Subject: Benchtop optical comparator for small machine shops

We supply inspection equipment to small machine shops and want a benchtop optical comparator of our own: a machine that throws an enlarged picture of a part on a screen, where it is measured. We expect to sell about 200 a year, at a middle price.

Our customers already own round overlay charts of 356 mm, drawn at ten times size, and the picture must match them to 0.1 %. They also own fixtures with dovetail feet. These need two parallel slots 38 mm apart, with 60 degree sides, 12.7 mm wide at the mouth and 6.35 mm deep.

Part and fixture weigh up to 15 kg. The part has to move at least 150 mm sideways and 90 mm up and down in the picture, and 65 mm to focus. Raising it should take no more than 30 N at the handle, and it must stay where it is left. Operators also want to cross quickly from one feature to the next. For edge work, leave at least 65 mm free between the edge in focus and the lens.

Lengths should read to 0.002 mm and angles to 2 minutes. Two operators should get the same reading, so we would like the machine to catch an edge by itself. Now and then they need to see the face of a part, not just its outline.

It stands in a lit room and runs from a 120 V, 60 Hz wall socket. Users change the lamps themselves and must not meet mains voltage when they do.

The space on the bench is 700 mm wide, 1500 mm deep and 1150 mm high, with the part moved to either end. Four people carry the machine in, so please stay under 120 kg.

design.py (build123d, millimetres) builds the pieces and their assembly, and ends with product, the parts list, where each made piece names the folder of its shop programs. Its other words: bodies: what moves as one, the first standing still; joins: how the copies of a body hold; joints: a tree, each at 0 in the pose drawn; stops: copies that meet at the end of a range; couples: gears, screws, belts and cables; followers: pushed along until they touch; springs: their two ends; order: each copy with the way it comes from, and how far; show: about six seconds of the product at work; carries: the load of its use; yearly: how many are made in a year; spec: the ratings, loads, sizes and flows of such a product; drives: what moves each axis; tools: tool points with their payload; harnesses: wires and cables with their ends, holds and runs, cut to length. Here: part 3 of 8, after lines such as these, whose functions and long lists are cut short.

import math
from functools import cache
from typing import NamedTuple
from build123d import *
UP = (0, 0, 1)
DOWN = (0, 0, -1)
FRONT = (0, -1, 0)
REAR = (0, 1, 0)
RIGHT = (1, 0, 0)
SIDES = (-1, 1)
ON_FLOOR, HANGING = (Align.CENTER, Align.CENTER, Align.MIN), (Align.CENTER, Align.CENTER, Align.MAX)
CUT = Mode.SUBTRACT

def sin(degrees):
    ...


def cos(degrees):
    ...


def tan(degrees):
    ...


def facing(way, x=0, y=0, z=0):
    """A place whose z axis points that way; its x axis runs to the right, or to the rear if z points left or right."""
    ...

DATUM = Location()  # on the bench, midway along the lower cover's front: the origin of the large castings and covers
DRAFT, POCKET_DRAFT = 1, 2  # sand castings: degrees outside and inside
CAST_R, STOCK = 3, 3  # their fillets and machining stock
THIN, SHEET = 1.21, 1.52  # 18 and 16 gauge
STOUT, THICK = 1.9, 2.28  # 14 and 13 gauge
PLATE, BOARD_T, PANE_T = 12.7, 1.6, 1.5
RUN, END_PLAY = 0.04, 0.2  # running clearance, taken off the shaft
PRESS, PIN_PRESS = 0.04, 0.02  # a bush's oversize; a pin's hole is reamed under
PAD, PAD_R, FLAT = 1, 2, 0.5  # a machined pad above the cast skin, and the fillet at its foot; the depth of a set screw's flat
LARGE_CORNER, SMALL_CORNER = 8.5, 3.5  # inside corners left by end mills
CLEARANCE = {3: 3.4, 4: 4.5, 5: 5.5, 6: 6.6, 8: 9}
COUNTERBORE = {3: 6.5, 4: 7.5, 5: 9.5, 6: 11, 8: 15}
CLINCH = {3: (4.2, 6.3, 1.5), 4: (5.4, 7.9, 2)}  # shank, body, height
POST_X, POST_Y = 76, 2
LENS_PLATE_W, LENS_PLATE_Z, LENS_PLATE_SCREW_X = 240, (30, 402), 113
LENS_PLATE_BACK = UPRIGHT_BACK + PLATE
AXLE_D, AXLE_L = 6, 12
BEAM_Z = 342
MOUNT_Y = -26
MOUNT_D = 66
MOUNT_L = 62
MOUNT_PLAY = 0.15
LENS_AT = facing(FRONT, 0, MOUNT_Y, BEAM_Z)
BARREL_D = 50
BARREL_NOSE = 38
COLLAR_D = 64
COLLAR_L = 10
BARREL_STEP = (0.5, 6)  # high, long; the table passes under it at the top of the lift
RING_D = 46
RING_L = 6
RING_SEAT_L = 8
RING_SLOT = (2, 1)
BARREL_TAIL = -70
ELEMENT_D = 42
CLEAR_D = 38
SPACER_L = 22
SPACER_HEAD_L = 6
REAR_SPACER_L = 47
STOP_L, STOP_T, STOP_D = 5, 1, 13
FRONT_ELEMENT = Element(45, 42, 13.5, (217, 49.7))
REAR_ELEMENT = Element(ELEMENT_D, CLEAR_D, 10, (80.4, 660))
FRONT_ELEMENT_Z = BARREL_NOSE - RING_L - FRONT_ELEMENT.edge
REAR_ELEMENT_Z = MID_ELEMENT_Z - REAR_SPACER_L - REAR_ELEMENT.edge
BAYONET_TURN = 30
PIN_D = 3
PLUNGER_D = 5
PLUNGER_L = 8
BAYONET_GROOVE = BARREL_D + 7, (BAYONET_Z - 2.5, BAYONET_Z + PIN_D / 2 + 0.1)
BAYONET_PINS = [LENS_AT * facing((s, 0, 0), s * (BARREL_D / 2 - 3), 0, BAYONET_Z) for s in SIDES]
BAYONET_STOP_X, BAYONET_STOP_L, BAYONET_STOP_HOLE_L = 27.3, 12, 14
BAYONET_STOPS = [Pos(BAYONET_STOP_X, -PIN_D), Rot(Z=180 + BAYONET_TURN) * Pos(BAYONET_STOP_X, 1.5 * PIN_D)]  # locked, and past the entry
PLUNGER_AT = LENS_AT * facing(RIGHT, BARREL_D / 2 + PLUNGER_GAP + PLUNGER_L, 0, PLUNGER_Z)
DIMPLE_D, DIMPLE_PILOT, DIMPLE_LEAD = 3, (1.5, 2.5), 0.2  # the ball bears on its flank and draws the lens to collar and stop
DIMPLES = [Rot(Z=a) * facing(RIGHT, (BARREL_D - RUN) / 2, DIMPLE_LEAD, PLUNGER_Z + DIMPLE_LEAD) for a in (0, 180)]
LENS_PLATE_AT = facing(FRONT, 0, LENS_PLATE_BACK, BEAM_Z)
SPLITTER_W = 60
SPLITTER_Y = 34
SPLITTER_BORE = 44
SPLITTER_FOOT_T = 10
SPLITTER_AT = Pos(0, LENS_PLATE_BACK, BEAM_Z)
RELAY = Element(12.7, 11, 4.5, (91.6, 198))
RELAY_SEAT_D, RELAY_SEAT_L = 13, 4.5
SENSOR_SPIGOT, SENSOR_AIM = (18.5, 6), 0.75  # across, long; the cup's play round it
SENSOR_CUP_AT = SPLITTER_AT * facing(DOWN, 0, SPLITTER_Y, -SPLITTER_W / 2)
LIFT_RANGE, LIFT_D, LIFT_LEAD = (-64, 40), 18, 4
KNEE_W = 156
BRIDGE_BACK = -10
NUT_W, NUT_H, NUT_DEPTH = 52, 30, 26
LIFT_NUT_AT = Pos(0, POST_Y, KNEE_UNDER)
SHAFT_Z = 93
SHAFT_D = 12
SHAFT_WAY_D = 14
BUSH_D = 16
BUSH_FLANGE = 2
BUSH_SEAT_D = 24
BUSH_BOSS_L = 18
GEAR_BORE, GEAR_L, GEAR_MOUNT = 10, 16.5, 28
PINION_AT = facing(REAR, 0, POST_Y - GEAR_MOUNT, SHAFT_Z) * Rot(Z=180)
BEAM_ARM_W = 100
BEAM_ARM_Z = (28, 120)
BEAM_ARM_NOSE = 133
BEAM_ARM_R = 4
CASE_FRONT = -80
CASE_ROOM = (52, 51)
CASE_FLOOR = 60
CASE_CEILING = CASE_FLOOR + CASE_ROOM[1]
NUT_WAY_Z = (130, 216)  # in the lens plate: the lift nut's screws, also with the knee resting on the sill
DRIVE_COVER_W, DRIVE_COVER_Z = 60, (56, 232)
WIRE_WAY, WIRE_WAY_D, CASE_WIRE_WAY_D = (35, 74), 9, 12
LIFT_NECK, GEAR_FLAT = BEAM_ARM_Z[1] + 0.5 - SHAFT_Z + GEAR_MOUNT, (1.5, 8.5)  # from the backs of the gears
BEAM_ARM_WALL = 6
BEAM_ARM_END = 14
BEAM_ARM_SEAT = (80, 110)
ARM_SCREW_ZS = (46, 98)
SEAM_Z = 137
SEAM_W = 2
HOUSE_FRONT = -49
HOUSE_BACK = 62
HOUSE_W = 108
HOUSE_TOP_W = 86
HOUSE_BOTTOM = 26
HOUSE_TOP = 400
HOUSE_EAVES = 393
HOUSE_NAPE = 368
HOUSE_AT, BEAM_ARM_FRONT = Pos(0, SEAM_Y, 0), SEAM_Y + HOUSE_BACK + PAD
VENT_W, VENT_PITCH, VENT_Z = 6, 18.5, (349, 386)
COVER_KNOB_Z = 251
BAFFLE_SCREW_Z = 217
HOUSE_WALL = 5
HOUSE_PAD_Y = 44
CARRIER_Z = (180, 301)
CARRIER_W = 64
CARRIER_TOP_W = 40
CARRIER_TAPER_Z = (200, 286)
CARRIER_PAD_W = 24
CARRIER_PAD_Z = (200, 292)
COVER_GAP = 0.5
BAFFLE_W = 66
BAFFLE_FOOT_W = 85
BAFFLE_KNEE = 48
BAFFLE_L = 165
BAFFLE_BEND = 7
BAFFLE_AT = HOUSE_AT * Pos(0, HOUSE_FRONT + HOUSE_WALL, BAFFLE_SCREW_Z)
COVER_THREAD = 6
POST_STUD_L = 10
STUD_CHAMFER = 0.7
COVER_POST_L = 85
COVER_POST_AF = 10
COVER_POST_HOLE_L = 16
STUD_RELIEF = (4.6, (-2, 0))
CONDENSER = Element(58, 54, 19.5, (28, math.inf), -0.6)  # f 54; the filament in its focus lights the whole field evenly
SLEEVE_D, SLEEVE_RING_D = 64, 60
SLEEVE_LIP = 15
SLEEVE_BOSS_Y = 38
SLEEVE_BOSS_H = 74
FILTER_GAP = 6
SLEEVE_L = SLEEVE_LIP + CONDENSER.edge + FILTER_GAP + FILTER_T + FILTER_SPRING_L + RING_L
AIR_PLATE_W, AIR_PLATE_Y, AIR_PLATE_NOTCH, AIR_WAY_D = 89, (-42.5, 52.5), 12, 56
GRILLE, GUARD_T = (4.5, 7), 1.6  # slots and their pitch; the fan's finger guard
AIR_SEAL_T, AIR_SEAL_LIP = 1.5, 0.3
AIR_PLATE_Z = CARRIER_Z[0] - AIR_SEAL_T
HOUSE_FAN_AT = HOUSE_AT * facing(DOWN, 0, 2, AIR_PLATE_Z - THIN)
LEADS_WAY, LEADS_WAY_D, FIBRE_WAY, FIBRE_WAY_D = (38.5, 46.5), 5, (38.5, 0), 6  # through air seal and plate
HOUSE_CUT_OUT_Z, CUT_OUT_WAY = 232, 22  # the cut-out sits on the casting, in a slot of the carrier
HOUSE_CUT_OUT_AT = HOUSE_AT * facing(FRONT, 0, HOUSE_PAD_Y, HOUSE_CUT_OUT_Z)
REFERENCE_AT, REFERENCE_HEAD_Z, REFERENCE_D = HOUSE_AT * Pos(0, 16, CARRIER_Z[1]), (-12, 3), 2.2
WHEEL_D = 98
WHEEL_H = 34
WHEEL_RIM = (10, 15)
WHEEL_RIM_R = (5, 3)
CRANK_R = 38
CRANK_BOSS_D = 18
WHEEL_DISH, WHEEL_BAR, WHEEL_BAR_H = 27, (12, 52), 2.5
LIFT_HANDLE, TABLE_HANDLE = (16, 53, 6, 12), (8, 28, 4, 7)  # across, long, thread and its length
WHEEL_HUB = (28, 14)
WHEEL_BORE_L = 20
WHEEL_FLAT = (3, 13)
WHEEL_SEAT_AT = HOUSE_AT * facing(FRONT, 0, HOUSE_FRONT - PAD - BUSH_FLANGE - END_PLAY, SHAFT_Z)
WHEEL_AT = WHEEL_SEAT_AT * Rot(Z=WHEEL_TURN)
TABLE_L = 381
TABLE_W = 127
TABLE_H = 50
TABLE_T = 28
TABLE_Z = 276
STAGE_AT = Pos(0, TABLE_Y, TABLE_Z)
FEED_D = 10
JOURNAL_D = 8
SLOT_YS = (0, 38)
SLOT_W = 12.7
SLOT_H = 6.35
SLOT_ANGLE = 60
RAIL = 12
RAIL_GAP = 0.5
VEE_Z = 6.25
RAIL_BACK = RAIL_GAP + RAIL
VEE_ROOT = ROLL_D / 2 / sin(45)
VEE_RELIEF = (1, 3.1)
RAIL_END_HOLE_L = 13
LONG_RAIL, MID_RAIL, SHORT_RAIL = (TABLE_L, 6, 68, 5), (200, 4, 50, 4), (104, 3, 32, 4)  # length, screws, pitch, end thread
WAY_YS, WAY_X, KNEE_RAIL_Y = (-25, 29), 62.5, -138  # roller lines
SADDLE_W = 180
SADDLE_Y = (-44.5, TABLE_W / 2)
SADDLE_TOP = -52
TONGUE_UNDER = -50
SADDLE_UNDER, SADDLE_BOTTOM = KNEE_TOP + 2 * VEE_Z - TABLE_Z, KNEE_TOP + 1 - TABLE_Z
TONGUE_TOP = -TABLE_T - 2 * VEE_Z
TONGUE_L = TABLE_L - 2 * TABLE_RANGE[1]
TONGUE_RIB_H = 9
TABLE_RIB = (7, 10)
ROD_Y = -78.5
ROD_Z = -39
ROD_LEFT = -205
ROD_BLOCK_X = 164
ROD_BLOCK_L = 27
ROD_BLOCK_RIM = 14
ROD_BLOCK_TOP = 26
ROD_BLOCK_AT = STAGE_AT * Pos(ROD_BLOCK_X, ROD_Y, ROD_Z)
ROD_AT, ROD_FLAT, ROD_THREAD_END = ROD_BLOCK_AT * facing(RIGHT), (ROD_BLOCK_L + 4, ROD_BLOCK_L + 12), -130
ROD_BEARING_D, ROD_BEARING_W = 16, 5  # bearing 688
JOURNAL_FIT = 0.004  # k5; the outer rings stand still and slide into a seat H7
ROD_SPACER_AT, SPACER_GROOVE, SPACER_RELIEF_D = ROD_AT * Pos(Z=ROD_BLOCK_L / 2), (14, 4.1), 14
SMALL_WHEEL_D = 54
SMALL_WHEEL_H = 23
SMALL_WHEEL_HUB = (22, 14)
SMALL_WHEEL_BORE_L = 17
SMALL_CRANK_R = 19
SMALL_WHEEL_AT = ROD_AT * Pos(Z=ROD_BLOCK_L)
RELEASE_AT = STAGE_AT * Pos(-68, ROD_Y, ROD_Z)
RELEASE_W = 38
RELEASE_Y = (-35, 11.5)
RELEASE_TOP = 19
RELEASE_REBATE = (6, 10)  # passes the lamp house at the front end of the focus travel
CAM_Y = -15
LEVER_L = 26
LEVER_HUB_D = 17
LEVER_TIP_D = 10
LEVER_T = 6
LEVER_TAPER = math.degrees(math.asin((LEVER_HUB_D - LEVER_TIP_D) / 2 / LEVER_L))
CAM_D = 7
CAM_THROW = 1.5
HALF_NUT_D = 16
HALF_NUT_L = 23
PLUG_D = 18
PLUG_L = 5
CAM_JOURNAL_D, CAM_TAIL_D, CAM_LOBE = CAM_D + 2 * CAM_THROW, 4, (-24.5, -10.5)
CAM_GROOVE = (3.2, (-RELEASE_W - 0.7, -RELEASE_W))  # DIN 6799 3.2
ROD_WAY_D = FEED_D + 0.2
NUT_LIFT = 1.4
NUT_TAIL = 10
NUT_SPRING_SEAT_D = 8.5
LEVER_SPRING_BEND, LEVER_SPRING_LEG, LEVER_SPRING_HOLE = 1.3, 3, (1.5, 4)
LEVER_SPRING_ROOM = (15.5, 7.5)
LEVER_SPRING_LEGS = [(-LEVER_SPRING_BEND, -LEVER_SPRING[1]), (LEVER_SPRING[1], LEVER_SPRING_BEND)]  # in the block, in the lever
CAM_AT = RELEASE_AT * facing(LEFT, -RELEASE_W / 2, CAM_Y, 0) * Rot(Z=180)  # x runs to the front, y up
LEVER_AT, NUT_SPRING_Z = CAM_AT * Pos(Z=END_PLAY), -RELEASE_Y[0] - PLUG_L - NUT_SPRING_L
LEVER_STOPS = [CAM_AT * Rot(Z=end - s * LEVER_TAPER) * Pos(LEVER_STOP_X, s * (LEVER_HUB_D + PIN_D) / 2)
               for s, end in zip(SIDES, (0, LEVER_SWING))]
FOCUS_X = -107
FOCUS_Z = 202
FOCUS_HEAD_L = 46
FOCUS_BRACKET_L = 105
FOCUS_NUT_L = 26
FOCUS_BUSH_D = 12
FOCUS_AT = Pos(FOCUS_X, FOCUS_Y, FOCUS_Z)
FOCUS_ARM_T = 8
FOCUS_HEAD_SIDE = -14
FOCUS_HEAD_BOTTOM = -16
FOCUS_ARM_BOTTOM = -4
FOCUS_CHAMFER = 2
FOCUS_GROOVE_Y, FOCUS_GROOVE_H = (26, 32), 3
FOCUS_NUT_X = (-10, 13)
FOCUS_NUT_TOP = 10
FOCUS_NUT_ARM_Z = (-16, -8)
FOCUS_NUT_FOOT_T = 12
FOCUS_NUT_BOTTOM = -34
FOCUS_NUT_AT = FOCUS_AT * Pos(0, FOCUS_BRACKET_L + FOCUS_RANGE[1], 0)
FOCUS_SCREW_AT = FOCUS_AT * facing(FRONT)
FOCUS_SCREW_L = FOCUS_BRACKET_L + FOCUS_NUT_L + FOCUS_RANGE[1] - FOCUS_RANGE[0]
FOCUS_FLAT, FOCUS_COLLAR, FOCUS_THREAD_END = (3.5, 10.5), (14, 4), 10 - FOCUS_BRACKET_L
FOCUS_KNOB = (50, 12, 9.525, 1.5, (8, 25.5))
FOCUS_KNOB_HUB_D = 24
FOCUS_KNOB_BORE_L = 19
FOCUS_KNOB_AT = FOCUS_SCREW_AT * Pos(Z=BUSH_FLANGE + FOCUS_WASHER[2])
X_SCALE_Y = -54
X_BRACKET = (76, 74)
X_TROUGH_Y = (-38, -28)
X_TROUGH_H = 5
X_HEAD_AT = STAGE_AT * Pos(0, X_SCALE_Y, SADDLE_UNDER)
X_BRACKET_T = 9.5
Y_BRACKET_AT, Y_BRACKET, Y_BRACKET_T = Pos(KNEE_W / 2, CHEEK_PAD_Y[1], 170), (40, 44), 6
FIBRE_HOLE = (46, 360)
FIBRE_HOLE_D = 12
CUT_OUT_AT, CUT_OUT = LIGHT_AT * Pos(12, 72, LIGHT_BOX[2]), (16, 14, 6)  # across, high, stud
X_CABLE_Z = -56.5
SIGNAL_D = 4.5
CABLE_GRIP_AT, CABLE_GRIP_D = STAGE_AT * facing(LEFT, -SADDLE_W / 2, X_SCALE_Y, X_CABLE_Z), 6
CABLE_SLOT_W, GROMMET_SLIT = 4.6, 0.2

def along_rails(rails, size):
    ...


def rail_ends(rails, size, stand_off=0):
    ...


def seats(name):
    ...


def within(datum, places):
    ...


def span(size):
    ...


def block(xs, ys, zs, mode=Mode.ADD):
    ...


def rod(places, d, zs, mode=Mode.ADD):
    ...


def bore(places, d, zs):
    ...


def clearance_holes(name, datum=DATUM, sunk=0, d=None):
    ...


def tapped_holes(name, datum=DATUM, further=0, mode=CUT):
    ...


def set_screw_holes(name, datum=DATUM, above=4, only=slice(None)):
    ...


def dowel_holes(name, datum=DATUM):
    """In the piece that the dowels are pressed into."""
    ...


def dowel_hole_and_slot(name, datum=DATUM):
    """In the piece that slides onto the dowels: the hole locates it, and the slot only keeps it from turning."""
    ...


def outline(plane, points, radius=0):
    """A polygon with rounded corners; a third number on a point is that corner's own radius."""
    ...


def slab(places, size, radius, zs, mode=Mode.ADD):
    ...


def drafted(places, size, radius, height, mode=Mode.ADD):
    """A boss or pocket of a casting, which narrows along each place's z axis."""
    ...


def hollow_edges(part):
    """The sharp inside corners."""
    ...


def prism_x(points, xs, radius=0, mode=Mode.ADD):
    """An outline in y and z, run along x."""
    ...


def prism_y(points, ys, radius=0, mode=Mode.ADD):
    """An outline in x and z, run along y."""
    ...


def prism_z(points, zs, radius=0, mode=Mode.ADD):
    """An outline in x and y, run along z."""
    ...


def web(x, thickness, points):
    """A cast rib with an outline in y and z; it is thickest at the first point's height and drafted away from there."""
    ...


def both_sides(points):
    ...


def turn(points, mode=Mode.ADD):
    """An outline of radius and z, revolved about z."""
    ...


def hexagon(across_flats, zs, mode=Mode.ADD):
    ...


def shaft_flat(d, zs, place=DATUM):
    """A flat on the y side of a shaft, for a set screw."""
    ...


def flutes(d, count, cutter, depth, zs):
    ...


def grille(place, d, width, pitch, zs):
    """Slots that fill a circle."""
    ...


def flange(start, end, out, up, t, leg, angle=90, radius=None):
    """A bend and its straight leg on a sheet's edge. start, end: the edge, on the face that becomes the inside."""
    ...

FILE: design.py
def make_lift_nut():
    """Tr18 x 4"""
    with BuildPart() as nut:
        block(span(NUT_W), (BRIDGE_BACK - POST_Y, BRIDGE_BACK - POST_Y + NUT_DEPTH), (0, NUT_H))
        bore([DATUM], LIFT_D, (0, NUT_H))
        clearance_holes("Lift nut screw", LIFT_NUT_AT)
    return nut.part


def make_lift_shaft():
    """Runs through the arm from the handwheel to the gear case"""
    wheel, = within(PINION_AT, [WHEEL_SEAT_AT])
    end, r, pin = wheel.position.Z - WHEEL_BORE_L + 2, (SHAFT_D - RUN) / 2, (GEAR_BORE - RUN) / 2
    with BuildPart() as shaft:
        turn([(0, end), (r - 1, end), (r, end + 1), (r, 0), (pin, 0), (pin, GEAR_L - 0.5), (pin - 0.5, GEAR_L), (0, GEAR_L)])
        shaft_flat(GEAR_BORE, GEAR_FLAT)
        shaft_flat(SHAFT_D, WHEEL_FLAT, wheel)
    return shaft.part


def make_lift_handwheel():
    """Dished disc with a raised bar across its middle and a boss for the handle."""
    r, (hub, hub_l), (rim_w, rim_h) = WHEEL_D / 2, WHEEL_HUB, WHEEL_RIM
    with BuildPart() as wheel:
        with BuildSketch(Plane.XZ) as section:
            Polygon((0, 0), (hub / 2, 0), (hub / 2, hub_l), (r - rim_w, WHEEL_H - rim_h), (r, WHEEL_H - rim_h), (r, WHEEL_H),
                    (0, WHEEL_H), align=None)
            fillet(section.vertices().group_by(Axis.X)[-1], WHEEL_RIM_R[0])
        revolve(axis=Axis.Z)
        with BuildSketch(Plane.XY.offset(WHEEL_DISH)) as dish:
            Circle(r - rim_w)
            with Locations((CRANK_R, 0)):
                Circle(CRANK_BOSS_D / 2, mode=CUT)
            fillet(dish.vertices(), LARGE_CORNER)
        extrude(amount=WHEEL_H, mode=CUT)
        fillet(wheel.edges(Select.LAST).group_by(Axis.Z)[-1], WHEEL_RIM_R[1])
        slab([DATUM], WHEEL_BAR, 2, (WHEEL_DISH, WHEEL_DISH + WHEEL_BAR_H))
        bore([DATUM], SHAFT_D, (0, WHEEL_BORE_L))
        bore([Pos(CRANK_R, 0)], LIFT_HANDLE[2], (hub_l, WHEEL_H))
        set_screw_holes("Handwheel set screw", WHEEL_AT)
    return wheel.part


# ---------------------------------------------------------------- arm and lamp house
@cache
def arm_casting():
    """Parted at its open underside and cored."""
    bottom, top = BEAM_ARM_Z
    middle, length = Pos(0, (BEAM_ARM_FRONT + CASE_FRONT) / 2, bottom), CASE_FRONT - BEAM_ARM_FRONT
    front, rear, lean = BEAM_ARM_FRONT - STOCK - 1, CASE_FRONT + STOCK + 1, 2
    with BuildPart() as casting:
        add(web(0, BEAM_ARM_W,
                [(front, bottom), (rear, bottom), (rear - lean, top), (-251, top), (-264, BEAM_ARM_NOSE), (front + lean, BEAM_ARM_NOSE)]))
        fillet([e for e in casting.edges() if e.center().Z >= top - 1 and abs(e.center().X) > 1], BEAM_ARM_R)
        drafted([middle], (BEAM_ARM_W - 2 * BEAM_ARM_WALL, length - 2 * BEAM_ARM_END - STOCK), 10, top - BEAM_ARM_WALL - bottom,
                CUT)
        fillet(casting.edges(Select.LAST).group_by(Axis.Z)[-1], CAST_R)
    return casting.part


def make_arm():
    ys, (width, height) = (BEAM_ARM_FRONT, CASE_FRONT), BEAM_ARM_SEAT
    with BuildPart() as arm:
        add(arm_casting())
        block(span(2 * BEAM_ARM_W), ys, (0, 2 * BEAM_ARM_NOSE), Mode.INTERSECT)
        # seats of the screws' heads
        slab([Pos(0, sum(ys) / 2)], (width, ys[1] - ys[0] - 2 * BEAM_ARM_END), LARGE_CORNER, (0, height), CUT)
        bore([facing(REAR, z=SHAFT_Z)], SHAFT_WAY_D, ys)
        bore([facing(REAR, WIRE_WAY[0], 0, WIRE_WAY[1])], WIRE_WAY_D, ys)
        for joint in ("Arm", "Lamp house"):
            clearance_holes(f"{joint} screw")
            dowel_hole_and_slot(f"{joint} dowel")
    return arm.part


@cache
def tower(inset):
    """Lamp house and cover as one solid, drafted from their seam; with an inset, the room in them, which runs out below."""
    low, back = HOUSE_BOTTOM - 6 * inset, HOUSE_BACK - 1.6 * inset
    front = HOUSE_FRONT + inset
    with BuildPart() as body:
        sections = []
        for y in (front, 0, back):
            shrink = inset + abs(y) * tan(DRAFT)
            sections.append(outline(Plane.XZ.offset(-y),
                                    both_sides([(HOUSE_W / 2 - shrink, low - 1), (HOUSE_W / 2 - shrink, SEAM_Z),
                                                (HOUSE_TOP_W / 2 - shrink, HOUSE_TOP + 1)])))
        loft(sections, ruled=True)
        prism_x([(front, low + 0.5), (0, low - 0.5), (back, low + 0.75), (back, HOUSE_NAPE), (back - 4, HOUSE_EAVES + 1 - inset),
                 (0, HOUSE_TOP - inset), (front, HOUSE_EAVES - inset)],
                span(2 * HOUSE_W), mode=Mode.INTERSECT)
        corners = [e for e in body.edges() if e.center().Z > low + 1 and abs(e.center().Y) > 1]
        fillet([e for e in corners if all(abs(e.center().Z - crease) > 1 for crease in (SEAM_Z, HOUSE_NAPE))], CAST_R)
    return body.part


@cache
def lamp_house_casting():
    """Parted at the seam; one core forms the whole inside."""
    inside, seat_zs = HOUSE_BACK - 4, (BEAM_ARM_Z[0] + PAD_R, BEAM_ARM_NOSE)
    with BuildPart() as core:  # leaves the pads and bosses
        add(tower(HOUSE_WALL))
        block(span(HOUSE_W), (SLEEVE_BOSS_Y, inside), [BEAM_Z + z for z in span(SLEEVE_BOSS_H)], CUT)
        slab([facing(REAR, z=sum(ARM_SCREW_ZS) / 2)], (84, 82), 8, (HOUSE_PAD_Y, inside), CUT)
        slab([facing(REAR, z=sum(CARRIER_PAD_Z) / 2)], (CARRIER_PAD_W, CARRIER_PAD_Z[1] - CARRIER_PAD_Z[0]), 8,
             (HOUSE_PAD_Y - STOCK, inside), CUT)
        bore([facing(REAR, z=SHAFT_Z)], BUSH_SEAT_D + 6, (HOUSE_FRONT, HOUSE_FRONT + BUSH_BOSS_L))
    with BuildPart() as casting:
        add(tower(0))
        add(core.part, mode=CUT)
        drafted([facing(REAR, 0, HOUSE_BACK, sum(seat_zs) / 2)], (BEAM_ARM_W - 6, seat_zs[1] - seat_zs[0]), BEAM_ARM_R, PAD + STOCK)
        with Locations(facing(FRONT, 0, HOUSE_FRONT, SHAFT_Z)):
            Cone(BUSH_SEAT_D / 2 + 0.2, BUSH_SEAT_D / 2, PAD + STOCK, align=ON_FLOOR)
        fillet(hollow_edges(casting.part), PAD_R)
        prism_x([(-STOCK, SEAM_Z + 4), (-STOCK, 2 * HOUSE_TOP), (2 * HOUSE_FRONT, 2 * HOUSE_TOP), (2 * HOUSE_FRONT, SEAM_Z + 2)],
                span(2 * HOUSE_W), CAST_R, CUT)
        with Locations(facing(FRONT, 0, HOUSE_BACK, BEAM_Z)):
            Cone(SLEEVE_D / 2 - STOCK, SLEEVE_D / 2 - STOCK - 1, HOUSE_BACK - SLEEVE_BOSS_Y, align=ON_FLOOR, mode=CUT)
    return casting.part


def make_lamp_house():
    with BuildPart() as house:
        add(lamp_house_casting())
        block(span(2 * HOUSE_W), (2 * HOUSE_FRONT, 0), (SEAM_Z, 2 * HOUSE_TOP), CUT)
        block(span(2 * HOUSE_W), (HOUSE_FRONT - PAD, HOUSE_BACK + PAD), (0, 2 * HOUSE_TOP), Mode.INTERSECT)
        block(span(CARRIER_PAD_W), (0, HOUSE_PAD_Y), CARRIER_PAD_Z, CUT)
        bore([facing(REAR, z=BEAM_Z)], SLEEVE_D, (0, HOUSE_BACK))
        bore([facing(REAR, z=SHAFT_Z)], BUSH_D, (HOUSE_FRONT - PAD, 0))
        bore([facing(REAR, z=SHAFT_Z)], SHAFT_WAY_D, (0, HOUSE_BACK + PAD))
        bore([facing(REAR, WIRE_WAY[0], 0, WIRE_WAY[1])], WIRE_WAY_D, (0, HOUSE_BACK + PAD))
        bore([facing(REAR, 0, HOUSE_PAD_Y, COVER_KNOB_Z)], COVER_THREAD, (0, POST_STUD_L + 4))
        bore(within(HOUSE_AT, [HOUSE_CUT_OUT_AT]), 4, (-CUT_OUT[2] - 4, 0))
        dowel_holes("Lamp house dowel", HOUSE_AT)
        tapped_holes("Lamp house screw", HOUSE_AT)
        tapped_holes("Lamp carrier screw", HOUSE_AT)
        set_screw_holes("Condenser set screw", HOUSE_AT, 8)
    return house.part


@cache
def lamp_cover_casting():
    with BuildPart() as casting:
        add(tower(0))
        prism_x([(STOCK, SEAM_Z - 2.5), (STOCK, 2 * HOUSE_TOP), (2 * HOUSE_FRONT, 2 * HOUSE_TOP), (2 * HOUSE_FRONT, SEAM_Z - 1),
                 (0, SEAM_Z - STOCK)], span(2 * HOUSE_W), mode=Mode.INTERSECT)
        add(tower(HOUSE_WALL), mode=CUT)
    return casting.part


def make_lamp_cover():
    bottom = SEAM_Z + COVER_GAP
    with BuildPart() as machined:
        block(span(2 * HOUSE_W), (2 * HOUSE_FRONT, -SEAM_W), (bottom, 2 * HOUSE_TOP))
        # the land that seats on the house
        prism_y(both_sides([(HOUSE_W / 2 - SEAM_W, bottom), (HOUSE_TOP_W / 2 - SEAM_W, HOUSE_TOP - SEAM_W)]), (-SEAM_W, 0))
    with BuildPart() as cover:
        add(lamp_cover_casting())
        add(machined.part, mode=Mode.INTERSECT)
        with BuildSketch(Plane.XZ.offset(-HOUSE_FRONT)):
            with Locations((0, sum(VENT_Z) / 2)), GridLocations(VENT_PITCH, 0, 4, 1):
                SlotOverall(VENT_Z[1] - VENT_Z[0], VENT_W, rotation=90)
        extrude(amount=-HOUSE_WALL - 1, mode=CUT)
        bore([facing(REAR, 0, HOUSE_FRONT, COVER_KNOB_Z)], CLEARANCE[6], (0, HOUSE_WALL))
        clearance_holes("Baffle screw", HOUSE_AT)
    return cover.part


def stud_tip(length):
    r = COVER_THREAD / 2
    return [(0, -length), (r - STUD_CHAMFER, -length), (r, STUD_CHAMFER - length)]


def make_cover_post():
    """Takes the cover knob's thread"""
    r, neck, (under, _) = COVER_THREAD / 2, STUD_RELIEF[0] / 2, STUD_RELIEF[1]
    with BuildPart() as post:
        hexagon(COVER_POST_AF, (0, COVER_POST_L))
        turn([*stud_tip(POST_STUD_L), (r, under), (neck, under), (neck, 0), (0, 0)])
        bore([DATUM], COVER_THREAD, (COVER_POST_L - COVER_POST_HOLE_L, COVER_POST_L))
    return post.part


def make_baffle():
    """Keeps the lamp's glare from the vents"""
    half, foot = BAFFLE_W / 2, BAFFLE_FOOT_W / 2
    with BuildPart() as baffle:
        prism_y(both_sides([(foot, -6), (foot, 4), (half, 20), (half, BAFFLE_KNEE)]), (0, SHEET))
        flange(*[(x, SHEET, BAFFLE_KNEE) for x in span(BAFFLE_W)], UP, REAR, SHEET, BAFFLE_L - BAFFLE_KNEE, angle=BAFFLE_BEND)
        bore([facing(REAR, z=COVER_KNOB_Z - BAFFLE_SCREW_Z)], 14, (0, SHEET))
        clearance_holes("Baffle screw", BAFFLE_AT)
    return baffle.part

def make_lamp_carrier():
    """Holds the lamp above and the fan below; its slots set the filament on the axis"""
    t, (low, high), y = STOUT, CARRIER_Z, HOUSE_PAD_Y - STOUT
    with BuildPart() as carrier:
        prism_y(both_sides([(CARRIER_W / 2, low + 2 * t), (CARRIER_W / 2, CARRIER_TAPER_Z[0]), (CARRIER_TOP_W / 2, CARRIER_TAPER_Z[1]),
                            (CARRIER_TOP_W / 2, high - 2 * t)]), (y, HOUSE_PAD_Y))
        flange(*[(x, y, high - 2 * t) for x in span(CARRIER_TOP_W)], UP, FRONT, t, 52)
        flange(*[(x, y, low + 2 * t) for x in span(CARRIER_W)], DOWN, FRONT, t, 71)
        bore(within(HOUSE_AT, [HOUSE_FAN_AT]), AIR_WAY_D, (-THIN - AIR_SEAL_T - t, 0))
        bore([Pos(Z=high)], 12, (-t, 0))
        bore(within(HOUSE_AT, [REFERENCE_AT]), CLINCH[4][0], (-t, 0))
        slab([facing(REAR, 0, y, (HOUSE_CUT_OUT_Z + COVER_KNOB_Z) / 2)], (CUT_OUT_WAY, COVER_KNOB_Z - HOUSE_CUT_OUT_Z + CUT_OUT_WAY), 10,
             (0, t), CUT)
        slab(within(HOUSE_AT, seats("Lamp carrier screw")), (CLEARANCE[4], 9), 2.2, (-t, 0), CUT)
        clearance_holes("Lamp holder screw", HOUSE_AT, d=CLINCH[3][0])
        clearance_holes("Lamp fan screw", HOUSE_AT, d=CLINCH[4][0])
    return carrier.part


def make_air_plate():
    """Backs the air seal round the fan. The lamp's leads pass at the notched corner, and its slots keep fingers from the fan"""
    half, (front, rear), notch, zs = AIR_PLATE_W / 2, AIR_PLATE_Y, AIR_PLATE_NOTCH, (AIR_PLATE_Z - THIN, AIR_PLATE_Z)
    with BuildPart() as plate:
        prism_z([(-half, front), (half, front), (half, rear - notch), (half - notch, rear - notch), (half - notch, rear), (-half, rear)],
                zs, CAST_R)
        grille(*within(HOUSE_AT, [HOUSE_FAN_AT]), AIR_WAY_D, *GRILLE, (-THIN, 0))
        bore([Pos(*FIBRE_WAY)], FIBRE_WAY_D, zs)
        clearance_holes("Lamp fan screw", HOUSE_AT)
    return plate.part


def make_air_seal():
    """Closes the lamp house round the fan, so that all air from its open foot goes past the lamp and out at the vents. It is drawn
    free, so its edge lies 0.3 in the walls that it presses on"""
    taper = (AIR_PLATE_Z - SEAM_Z) / (HOUSE_TOP - SEAM_Z) * (HOUSE_W - HOUSE_TOP_W) / 2
    half = HOUSE_W / 2 - taper - HOUSE_WALL + AIR_SEAL_LIP
    ys = (HOUSE_FRONT + HOUSE_WALL - AIR_SEAL_LIP, 0, HOUSE_BACK - 1.6 * HOUSE_WALL + AIR_SEAL_LIP)
    zs = (AIR_PLATE_Z, CARRIER_Z[0])
    with BuildPart() as seal:
        prism_z(both_sides([(half - abs(y) * tan(DRAFT), y) for y in ys]), zs)
        corners = seal.edges().filter_by(Axis.Z).group_by(Axis.Y)
        fillet(corners[0] + corners[-1], CAST_R + AIR_SEAL_LIP)
        bore(within(HOUSE_AT, [HOUSE_FAN_AT]), AIR_WAY_D, (-THIN - AIR_SEAL_T, 0))
        bore([Pos(*LEADS_WAY)], LEADS_WAY_D, zs)
        bore([Pos(*FIBRE_WAY)], REFERENCE_D, zs)
        clearance_holes("Lamp fan screw", HOUSE_AT)
    return seal.part


def make_condenser_sleeve():
    """Slides in the lamp house to focus the filament"""
    r, seat, clear, ring, thread = (SLEEVE_D - RUN) / 2, CONDENSER.d / 2, CONDENSER.clear / 2, SLEEVE_RING_D / 2, SLEEVE_L - RING_SEAT_L
    with BuildPart() as sleeve:
        turn([(clear, 0), (r - 1, 0), (r, 1), (r, SLEEVE_L), (ring, SLEEVE_L), (ring, thread), (seat, thread), (seat, SLEEVE_LIP),
              (clear, SLEEVE_LIP)])
    return sleeve.part


def element_spacer(element, length):
    with BuildPart() as spacer:
        Cylinder(element.d / 2 - RUN, length, align=ON_FLOOR)
        Hole(element.clear / 2)
    return spacer.part


def element_ring(element, d):
    """Threaded, with two slots for the ring spanner."""
    with BuildPart() as ring:
        turn([(element.clear / 2, 0), (d / 2, 0), (d / 2, RING_L), (element.clear / 2 + 0.5, RING_L)])
        block(span(d), span(RING_SLOT[0]), (RING_L - RING_SLOT[1], RING_L), CUT)
    return ring.part


def make_condenser_spacer():
    """Keeps the hot filter off the condenser"""
    return element_spacer(CONDENSER, FILTER_GAP)


def make_condenser_ring():
    """M60 x 0.75"""
    return element_ring(CONDENSER, SLEEVE_RING_D)


# ---------------------------------------------------------------- stage
def vee_rail(size, spare=0):
    """Hardened rail of a crossed roller way: the rollers run along x at y = 0. spare: stock on all sides and in its vee before
    grinding"""
    xs, face, root = span(size[0] + 2 * spare), RAIL_GAP - spare, VEE_ROOT - spare / sin(45)
    with BuildPart() as rail:
        block(xs, (face, RAIL_BACK + spare), (-spare, RAIL + spare))
        prism_x([(face, VEE_Z + root - face), (root, VEE_Z), (face, VEE_Z - root + face)], xs, mode=CUT)
        block(xs, (0, VEE_RELIEF[1]), [VEE_Z + v for v in span(VEE_RELIEF[0])], CUT)
        bore(along_rails([DATUM], size), CLEARANCE[4], (-RAIL, 0))
        bore(along_rails([DATUM], size), COUNTERBORE[4], (0, RAIL))
        bore(rail_ends([DATUM], size), size[3], (-RAIL_END_HOLE_L, spare))
    return rail.part


def make_table_rail():
    return vee_rail(LONG_RAIL)


def make_middle_rail():
    return vee_rail(MID_RAIL)


def make_focus_rail():
    return vee_rail(SHORT_RAIL)


@cache
def saddle_casting():
    """Parted at its shoulders, under the tongue that carries the table's rails."""
    (front, rear), middle = WAY_YS, Pos(0, sum(SADDLE_Y) / 2)
    length, bottom = SADDLE_Y[1] - SADDLE_Y[0] + 2 * STOCK, SADDLE_BOTTOM - STOCK
    tongue, width, height = Pos(0, (front + rear) / 2, SADDLE_TOP), rear - front - 2 * RAIL_GAP, TONGUE_TOP + STOCK - SADDLE_TOP
    with BuildPart() as casting:
        drafted([middle * facing(DOWN, z=SADDLE_TOP)], (SADDLE_W + 2 * STOCK, length), CAST_R, SADDLE_TOP - bottom)
        drafted([middle * Pos(Z=bottom)], (2 * (WAY_X + RAIL_BACK - STOCK), 2 * length), CAST_R, SADDLE_UNDER - SADDLE_BOTTOM, CUT)
        drafted([Pos(s * 30, 16, bottom) for s in SIDES], (52, 76), 8, SADDLE_TOP - 7 - bottom, CUT)
        drafted([tongue], (SADDLE_W - 2, width), CAST_R, height)
        fillet(hollow_edges(casting.part), CAST_R)
        drafted([tongue], (TONGUE_L + 2 * STOCK, width), CAST_R, height)
        prism_y(both_sides([(SADDLE_W / 2 + STOCK + u, SADDLE_TOP + v) for u, v in ((-0.2, -6.5), (0, 0), (10, 0.2), (10, 7))]),
                (front + 1, rear - 1), CAST_R)
        drafted([Pos(0, (front + rear) / 2, TONGUE_TOP)], (TONGUE_L + STOCK, rear - front - 2 * (RAIL_BACK - STOCK)), CAST_R,
                TONGUE_RIB_H + STOCK)
        fillet(hollow_edges(casting.part).group_by(Axis.Z)[-1], PAD_R)
    return casting.part


def make_saddle():
    (front, rear), wide = WAY_YS, span(2 * TONGUE_L)
    with BuildPart() as saddle:
        add(saddle_casting())
        # the tongue's ends stop the table
        block(span(TONGUE_L), SADDLE_Y, (SADDLE_BOTTOM, TONGUE_TOP + TONGUE_RIB_H), Mode.INTERSECT)
        block(span(2 * (WAY_X + RAIL_BACK)), wide, (SADDLE_BOTTOM, SADDLE_UNDER), CUT)
        for s, shoulder in zip(SIDES, (front + RAIL_BACK, rear - RAIL_BACK)):
            block((s * SADDLE_W / 2, s * TONGUE_L), wide, (SADDLE_BOTTOM, TONGUE_UNDER), CUT)
            block(wide, (shoulder, s * TONGUE_L), (TONGUE_TOP, 0), CUT)
        for name in ("Saddle rail screw", "Focus rail screw", "Release block screw", "Focus bracket screw", "Table head bracket screw"):
            tapped_holes(name, STAGE_AT)
        set_screw_holes("Focus preload screw", STAGE_AT)
    return saddle.part


def make_table(spare=0):
    """spare: stock on its top before grinding."""
    half, rib, leg = TABLE_W / 2, WAY_YS[0] - RAIL_BACK, WAY_YS[1] + RAIL_BACK
    floor = SLOT_W / 2 + SLOT_H / tan(SLOT_ANGLE)
    with BuildPart() as table:
        prism_x([(-half, spare), (-half, -TABLE_T), (leg, -TABLE_T), (leg, -TABLE_H), (half, -TABLE_H), (half, spare)], span(TABLE_L))
        fillet(table.edges().filter_by(Axis.Z).group_by(Axis.Y)[0], 3)
        block(span(TABLE_L), (rib - TABLE_RIB[0], rib), (-TABLE_T - TABLE_RIB[1], -TABLE_T))  # the front rail's shoulder
        for y in SLOT_YS:
            prism_x([(y + u, z) for u, z in both_sides([(floor, -SLOT_H), (SLOT_W / 2 - 1 / tan(SLOT_ANGLE), 1)])], span(TABLE_L), mode=CUT)
        for name in ("Table rail screw", "Rod block screw", "Table scale screw"):
            tapped_holes(name, STAGE_AT)
        set_screw_holes("Table preload screw", STAGE_AT)
    return table.part


def make_table_skirt():
    """Guards the scale and closes the ways' ends."""
    t, y, zs = THICK, -TABLE_W / 2, (-TABLE_H, -0.5)
    with BuildPart() as skirt:
        block(span(TABLE_L - 2 * t), (y - t, y), zs)
        for s in SIDES:
            flange(*[(s * (TABLE_L / 2 - t), y, z) for z in zs], (s, 0, 0), REAR, t, TABLE_W - t)
        slab([facing(RIGHT, 0, y, 0) for y in SLOT_YS], (21, 2 * SLOT_H + 1), 1.5, span(2 * TABLE_L), CUT)
        clearance_holes("Skirt screw", STAGE_AT)
        clearance_holes("Rod block screw", STAGE_AT)
    return skirt.part


def make_table_rod():
    """M10 x 1, from its shoulder at the rod block."""
    left, r, journal, end = ROD_LEFT - ROD_BLOCK_X, FEED_D / 2, (JOURNAL_D + JOURNAL_FIT) / 2, ROD_BLOCK_L + 16
    with BuildPart() as feed:
        turn([(0, left), (r - 0.8, left), (r, left + 0.8), (r, 0), (journal, 0), (journal, end - 0.5), (journal - 0.5, end), (0, end)])
        shaft_flat(JOURNAL_D, ROD_FLAT)
    return feed.part


def make_rod_block():
    with BuildPart() as housing:
        block((0, ROD_BLOCK_L), (-ROD_BLOCK_RIM, -TABLE_W / 2 - THICK - ROD_Y), (-ROD_BLOCK_RIM, ROD_BLOCK_TOP))
        chamfer(housing.edges().filter_by(Axis.X).group_by(Axis.Y)[0], 1)
        bore([facing(RIGHT)], ROD_BEARING_D, (0, ROD_BLOCK_L))  # housing seat 688
        clearance_holes("Rod block screw", ROD_BLOCK_AT, sunk=7)
        set_screw_holes("Spacer set screw", ROD_BLOCK_AT)
    return housing.part


def make_bearing_spacer():
    """Lies between the outer rings of the rod's bearings; a set screw in its groove takes the thrust"""
    r, half, (root_d, width) = ROD_BEARING_D / 2 - RUN, ROD_BLOCK_L / 2 - ROD_BEARING_W, SPACER_GROOVE
    with BuildPart() as spacer:
        turn([(ROD_WAY_D / 2, 0), (root_d / 2, 0), (root_d / 2, width / 2), (r, width / 2), (r, half),
              (SPACER_RELIEF_D / 2, half), (SPACER_RELIEF_D / 2, half - 1), (ROD_WAY_D / 2, half - 1)])
        mirror(about=Plane.XY)
    return spacer.part


def make_table_handwheel():
    r, hub, hub_l = SMALL_WHEEL_D / 2, SMALL_WHEEL_HUB[0] / 2, SMALL_WHEEL_HUB[1]
    with BuildPart() as wheel:
        with BuildSketch(Plane.XZ) as section:
            Polygon((0, 0), (5.2, 0), (5.2, 1), (hub, 1), (hub, hub_l), (r, hub_l), (r, SMALL_WHEEL_H), (hub + 2, SMALL_WHEEL_H),
                    (hub, SMALL_WHEEL_H - 1), (0, SMALL_WHEEL_H - 1), align=None)
            fillet(section.vertices().group_by(Axis.X)[-1], 3)
        revolve(axis=Axis.Z)
        bore([DATUM], JOURNAL_D, (0, SMALL_WHEEL_BORE_L))
        bore([Pos(0, -SMALL_CRANK_R)], TABLE_HANDLE[2], (0, SMALL_WHEEL_H))
        set_screw_holes("Table wheel set screw", SMALL_WHEEL_AT)
    return wheel.part


def make_release_block():
    front, back = RELEASE_Y
    low, foot, saddle = SADDLE_UNDER - ROD_Z + 0.5, SADDLE_TOP - ROD_Z, SADDLE_Y[0] - ROD_Y
    cam = within(RELEASE_AT, [CAM_AT])
    with BuildPart() as housing:
        prism_x([(front, low), (saddle, low), (saddle, foot), (back, foot), (back, RELEASE_TOP), (front + 6, RELEASE_TOP),
                 (front, RELEASE_TOP - 6)], span(RELEASE_W))
        fillet(hollow_edges(housing.part), SMALL_CORNER)
        block((RELEASE_W / 2 - RELEASE_REBATE[0], RELEASE_W / 2), (front, front + RELEASE_REBATE[1]), (low, RELEASE_TOP), CUT)
        # for the read head's cable
        slab([facing(RIGHT, 0, X_SCALE_Y - ROD_Y, foot)], (7.2, 2 * (SADDLE_TOP - X_CABLE_Z) + SIGNAL_D + 0.5), SMALL_CORNER,
             span(RELEASE_W), CUT)
        bore([facing(RIGHT)], ROD_WAY_D, span(RELEASE_W))
        bore([facing(FRONT)], HALF_NUT_D, (-back, -front))
        bore([facing(FRONT)], PLUG_D, (-front - PLUG_L - 4, -front))
        bore(cam, CAM_JOURNAL_D, (-RELEASE_W / 2, 0))
        bore(cam, CAM_TAIL_D, (-RELEASE_W, 0))
        bore(cam, LEVER_SPRING_ROOM[0], (-LEVER_SPRING_ROOM[1], 0))
        bore([cam[0] * Pos(*LEVER_SPRING_LEGS[0], -LEVER_SPRING_ROOM[1])], LEVER_SPRING_HOLE[0], (-LEVER_SPRING_HOLE[1], 0))
        bore(within(RELEASE_AT, LEVER_STOPS), PIN_D - PIN_PRESS, (-6, 0))
        clearance_holes("Release block screw", RELEASE_AT, sunk=50)
    return housing.part


def make_half_nut():
    """Plunger with an eye round the rod, threaded in front and bored clear behind; z runs from the rod's axis to the front"""
    with BuildPart() as nut:
        rod([DATUM], HALF_NUT_D - RUN, (-NUT_TAIL, HALF_NUT_L))
        chamfer(nut.edges().filter_by(GeomType.CIRCLE), 0.5)
        bore([facing(RIGHT)], FEED_D, span(HALF_NUT_D))
        bore([facing(RIGHT, z=-NUT_LIFT)], ROD_WAY_D, span(HALF_NUT_D))
        slab([facing(RIGHT, 0, -CAM_THROW / 2, -CAM_Y - 1)], (CAM_D + 2 * CAM_THROW, CAM_D + 2), 2.5, span(HALF_NUT_D), CUT)
        bore([DATUM], NUT_SPRING_SEAT_D, (NUT_SPRING_Z, HALF_NUT_L))
    return nut.part


def make_release_cam():
    """Eccentric shaft that draws the half nut off the rod"""
    root, (low, high) = CAM_GROOVE[0] / 2, CAM_GROOVE[1]
    with BuildPart() as cam:
        rod([DATUM], AXLE_D - RUN, (END_PLAY, END_PLAY + LEVER_T))
        rod([DATUM], CAM_JOURNAL_D - RUN, (CAM_LOBE[1], END_PLAY))
        rod([Pos(0, -CAM_THROW)], CAM_D - 2 * RUN, CAM_LOBE)
        rod([DATUM], CAM_TAIL_D - 3 * RUN, (-RELEASE_W - 2.5, CAM_LOBE[0]))
        turn([(root, low), (CAM_TAIL_D, low), (CAM_TAIL_D, high), (root, high)], CUT)
        shaft_flat(AXLE_D, (END_PLAY, END_PLAY + LEVER_T))
    return cam.part


def make_release_lever():
    with BuildPart() as lever:
        with BuildSketch():
            ends = ((0, LEVER_HUB_D / 2), (LEVER_L, LEVER_TIP_D / 2))
            for x, r in ends:
                with Locations((x, 0)):
                    Circle(r)
            Polygon(*[(x + r * sin(LEVER_TAPER), s * r * cos(LEVER_TAPER)) for s in SIDES for x, r in ends[::-s]], align=None)
            Circle(AXLE_D / 2, mode=CUT)
        extrude(amount=LEVER_T)
        bore([Pos(*LEVER_SPRING_LEGS[1])], LEVER_SPRING_HOLE[0], (0, LEVER_SPRING_HOLE[1]))
        set_screw_holes("Lever set screw", LEVER_AT)
    return lever.part


def make_focus_bracket():
    side, top = -FOCUS_X - SADDLE_W / 2, TABLE_Z + SADDLE_TOP - FOCUS_Z - 0.5
    grip, = within(FOCUS_AT, [CABLE_GRIP_AT])
    with BuildPart() as bracket:
        block((FOCUS_HEAD_SIDE, side), (0, FOCUS_HEAD_L), (FOCUS_HEAD_BOTTOM, top))
        chamfer(bracket.edges().filter_by(Axis.Y).group_by(Axis.X)[0], FOCUS_CHAMFER)
        block((side - FOCUS_ARM_T, side), (FOCUS_HEAD_L, FOCUS_BRACKET_L), (FOCUS_ARM_BOTTOM, top))  # its end stops the saddle
        fillet(hollow_edges(bracket.part).filter_by(Axis.X), 7)
        block((FOCUS_HEAD_SIDE, FOCUS_HEAD_SIDE + FOCUS_GROOVE_H), FOCUS_GROOVE_Y, (FOCUS_HEAD_BOTTOM, top), CUT)
        block((FOCUS_HEAD_SIDE, side), FOCUS_GROOVE_Y, (top - FOCUS_GROOVE_H, top), CUT)
        tapped_holes("Focus oil plug", FOCUS_AT)
        bore([facing(REAR)], FOCUS_BUSH_D, (0, FOCUS_HEAD_L))
        bore([grip], CABLE_GRIP_D, (0, FOCUS_ARM_T))  # slotted, so that the read head's cable lifts out
        block((side - FOCUS_ARM_T, side), [grip.position.Y + y for y in span(CABLE_SLOT_W)], (grip.position.Z, top), CUT)
        clearance_holes("Focus bracket screw", FOCUS_AT)
    return bracket.part


def make_focus_screw():
    """M10 x 1, from the bracket's front face."""
    r, journal, collar, (collar_d, collar_l) = FEED_D / 2, (JOURNAL_D - RUN) / 2, -FOCUS_HEAD_L - BUSH_FLANGE, FOCUS_COLLAR
    with BuildPart() as screw:
        turn([(0, -FOCUS_SCREW_L), (r - 0.8, -FOCUS_SCREW_L), (r, 0.8 - FOCUS_SCREW_L), (r, collar - collar_l),
              (collar_d / 2, collar - collar_l), (collar_d / 2, collar),
              (journal, collar), (journal, 19.5), (journal - 0.5, 20), (0, 20)])
        shaft_flat(JOURNAL_D, FOCUS_FLAT)
        tapped_holes("Focus stop screw", FOCUS_SCREW_AT)
    return screw.part


def make_focus_nut():
    """Reaches from the knee's cheek under the saddle to the screw"""
    side, ys, (low, high) = -FOCUS_X - KNEE_W / 2, (0, FOCUS_NUT_L), FOCUS_NUT_ARM_Z
    with BuildPart() as nut:
        block(FOCUS_NUT_X, ys, (low, FOCUS_NUT_TOP))
        block((0, side), ys, FOCUS_NUT_ARM_Z)
        block((side - FOCUS_NUT_FOOT_T, side), ys, (FOCUS_NUT_BOTTOM, high))
        fillet(hollow_edges(nut.part), 5)
        bore([facing(REAR)], FEED_D, (0, FOCUS_NUT_L))
        clearance_holes("Focus nut screw", FOCUS_NUT_AT)
    return nut.part


def make_focus_knob():
    r, hub, (low, high) = FOCUS_KNOB[0] / 2, FOCUS_KNOB_HUB_D / 2, FOCUS_KNOB[-1]
    with BuildPart() as knob:
        turn([(0, 0), (hub, 0), (hub, low), (r - 2, low), (r, low + 2), (r, high - 2.5), (r - 2.5, high), (0, high)])
        flutes(*FOCUS_KNOB)
        bore([DATUM], JOURNAL_D, (0, FOCUS_KNOB_BORE_L))
        set_screw_holes("Focus knob set screw", FOCUS_KNOB_AT)
    return knob.part


def make_table_head_bracket():
    """Carries the table's read head, and its cable in a trough."""
    with BuildPart() as bracket:
        slab([Pos(0, -10)], X_BRACKET, 2, (-X_BRACKET_T, 0))
        block(span(X_BRACKET[0]), X_TROUGH_Y, (-X_TROUGH_H, 0), CUT)
        clearance_holes("Table head screw", X_HEAD_AT, sunk=5)
        clearance_holes("Table head bracket screw", X_HEAD_AT, sunk=5)
    return bracket.part


def make_lift_head_bracket():
    t, (leg, length) = Y_BRACKET_T, Y_BRACKET
    with BuildPart() as bracket:
        prism_z([(0, 0), (0, -leg), (t, -leg), (t, -t), (leg, -t), (leg, 0)], span(length))
        clearance_holes("Lift head screw", Y_BRACKET_AT)
        clearance_holes("Lift head bracket screw", Y_BRACKET_AT)
    return bracket.part


# ---------------------------------------------------------------- lens, fibre arms and mirror
def make_lens_plate():
    with BuildPart() as plate:
        slab([Pos(0, sum(LENS_PLATE_Z) / 2 - BEAM_Z)], (LENS_PLATE_W, LENS_PLATE_Z[1] - LENS_PLATE_Z[0]), 3, (0, PLATE))
        bore([DATUM], BARREL_D + 1, (0, PLATE))
        bore([DATUM], MOUNT_D, (LENS_PLATE_BACK - MOUNT_Y - MOUNT_L, PLATE))
        bore([Pos(s * FIBRE_HOLE[0], FIBRE_HOLE[1] - BEAM_Z) for s in SIDES], FIBRE_HOLE_D, (0, PLATE))
        bore([Pos(WIRE_WAY[0], WIRE_WAY[1] - BEAM_Z)], WIRE_WAY_D, (0, PLATE))
        for low, high in ((CASE_FLOOR, CASE_CEILING), NUT_WAY_Z):  # the lift drive is serviced with the optics left in place
            slab([Pos(0, (low + high) / 2 - BEAM_Z)], (CASE_ROOM[0], high - low), LARGE_CORNER, (0, PLATE), CUT)
        clearance_holes("Lens plate screw", LENS_PLATE_AT)
        clearance_holes("Lens mount screw", LENS_PLATE_AT)
        dowel_hole_and_slot("Lens plate dowel", LENS_PLATE_AT)
        bore([DATUM], MOUNT_D, (0, PLATE - 8))  # room for the mount's screw heads
        for name in ("Splitter screw", "Stay foot screw", "Drive cover screw"):
            tapped_holes(name, LENS_PLATE_AT)
    return plate.part


def make_drive_cover():
    """Closes the lens plate's two openings to the lift drive against light and grease"""
    low, high = DRIVE_COVER_Z
    with BuildPart() as cover:
        slab([Pos(0, (low + high) / 2 - BEAM_Z)], (DRIVE_COVER_W, high - low), 3, (-THIN, 0))
        clearance_holes("Drive cover screw", LENS_PLATE_AT)
    return cover.part


def make_lens_mount():
    r, seat, groove = (MOUNT_D - MOUNT_PLAY) / 2, BARREL_D / 2, BAYONET_GROOVE[1][1]
    with BuildPart() as mount:
        turn([(seat, -MOUNT_L), (r, -MOUNT_L), (r, -1), (r - 1, 0), (seat + 0.5, 0), (seat, -0.5)])
        bore([DATUM], *BAYONET_GROOVE)
        slab([Rot(Z=BAYONET_TURN)], (BARREL_D + 8, 4), 1.7, (groove - 1, 0), CUT)  # bayonet entries
        bore(within(LENS_AT, [PLUNGER_AT]), PLUNGER_D, (-PLUNGER_L - 2, 1))
        bore(BAYONET_STOPS, PIN_D - PIN_PRESS, (-BAYONET_STOP_HOLE_L, 0))
        tapped_holes("Lens mount screw", LENS_AT)
    return mount.part


def make_lens_barrel():
    r, shank, collar, thread = BARREL_D / 2, (BARREL_D - RUN) / 2, COLLAR_D / 2, BARREL_NOSE - RING_SEAT_L
    step, step_end = BARREL_STEP[0], COLLAR_L + BARREL_STEP[1]
    mouth, mouth_end, seat, seat_end = FRONT_ELEMENT.d / 2, FRONT_ELEMENT_Z - SPACER_HEAD_L - 1, ELEMENT_D / 2, REAR_ELEMENT_Z - STOP_L
    with BuildPart() as barrel:
        turn([(CLEAR_D / 2, BARREL_TAIL), (shank - 1, BARREL_TAIL), (shank, BARREL_TAIL + 1), (shank, 0), (collar, 0),
              (collar, COLLAR_L - 1), (collar - 1, COLLAR_L), (r + step, COLLAR_L), (r + step, step_end), (r, step_end + step),
              (r, BARREL_NOSE - 0.5), (r - 0.5, BARREL_NOSE), (RING_D / 2, BARREL_NOSE), (RING_D / 2, thread), (mouth, thread),
              (mouth, mouth_end), (seat, mouth_end), (seat, seat_end), (CLEAR_D / 2, seat_end)])
        bore(within(LENS_AT, BAYONET_PINS), PIN_D - PIN_PRESS, (-2, 6))
        bore(DIMPLES, DIMPLE_PILOT[0], (-DIMPLE_PILOT[1], 0))
        with Locations(*DIMPLES):
            Cone(0, DIMPLE_D / 2, DIMPLE_D / 2, align=HANGING, mode=CUT)
    return barrel.part


def make_lens_spacer():
    """Between the middle and the larger front element"""
    r, head, neck = ELEMENT_D / 2 - RUN, FRONT_ELEMENT.d / 2 - RUN, SPACER_L - SPACER_HEAD_L
    with BuildPart() as spacer:
        turn([(CLEAR_D / 2, 0), (r, 0), (r, neck), (head, neck), (head, SPACER_L), (FRONT_ELEMENT.clear / 2, SPACER_L),
              (CLEAR_D / 2, neck)])
    return spacer.part


def make_rear_spacer():
    """Between the rear and the middle element"""
    return element_spacer(REAR_ELEMENT, REAR_SPACER_L)


def make_lens_stop():
    """Stands in the rear focus, so that the image keeps its size out of focus"""
    r, clear = ELEMENT_D / 2 - RUN, CLEAR_D / 2
    with BuildPart() as stop:
        turn([(STOP_D / 2, 0), (r, 0), (r, STOP_L), (clear, STOP_L), (clear, STOP_T), (STOP_D / 2, STOP_T)])
    return stop.part


def make_lens_ring():
    """M46 x 0.75."""
    return element_ring(FRONT_ELEMENT, RING_D)


def make_splitter_block():
    """Holds the glass that turns a tenth of the light down to the edge sensor, and the relay lens"""
    half, way_down, (spigot_d, spigot_l) = SPLITTER_W / 2, within(SPLITTER_AT, [SENSOR_CUP_AT]), SENSOR_SPIGOT
    with BuildPart() as holder:
        prism_x([(0, -half), (SPLITTER_Y + half - 3, -half), (SPLITTER_Y + half - 3, 3 - half), (SPLITTER_Y - half, half), (0, half)],
                span(SPLITTER_W))
        block(span(SPLITTER_W + 24), (0, SPLITTER_FOOT_T), (-half, -14))
        rod(way_down, spigot_d, (0, spigot_l))
        bore([facing(REAR)], SPLITTER_BORE, (0, 2 * SPLITTER_Y))
        bore(way_down, RELAY.clear, (10 - half, 0))
        bore(way_down, RELAY_SEAT_D, (-RELAY_SEAT_L, spigot_l))
        clearance_holes("Splitter screw", SPLITTER_AT)
        tapped_holes("Sensor tube screw", SPLITTER_AT)
    return holder.part
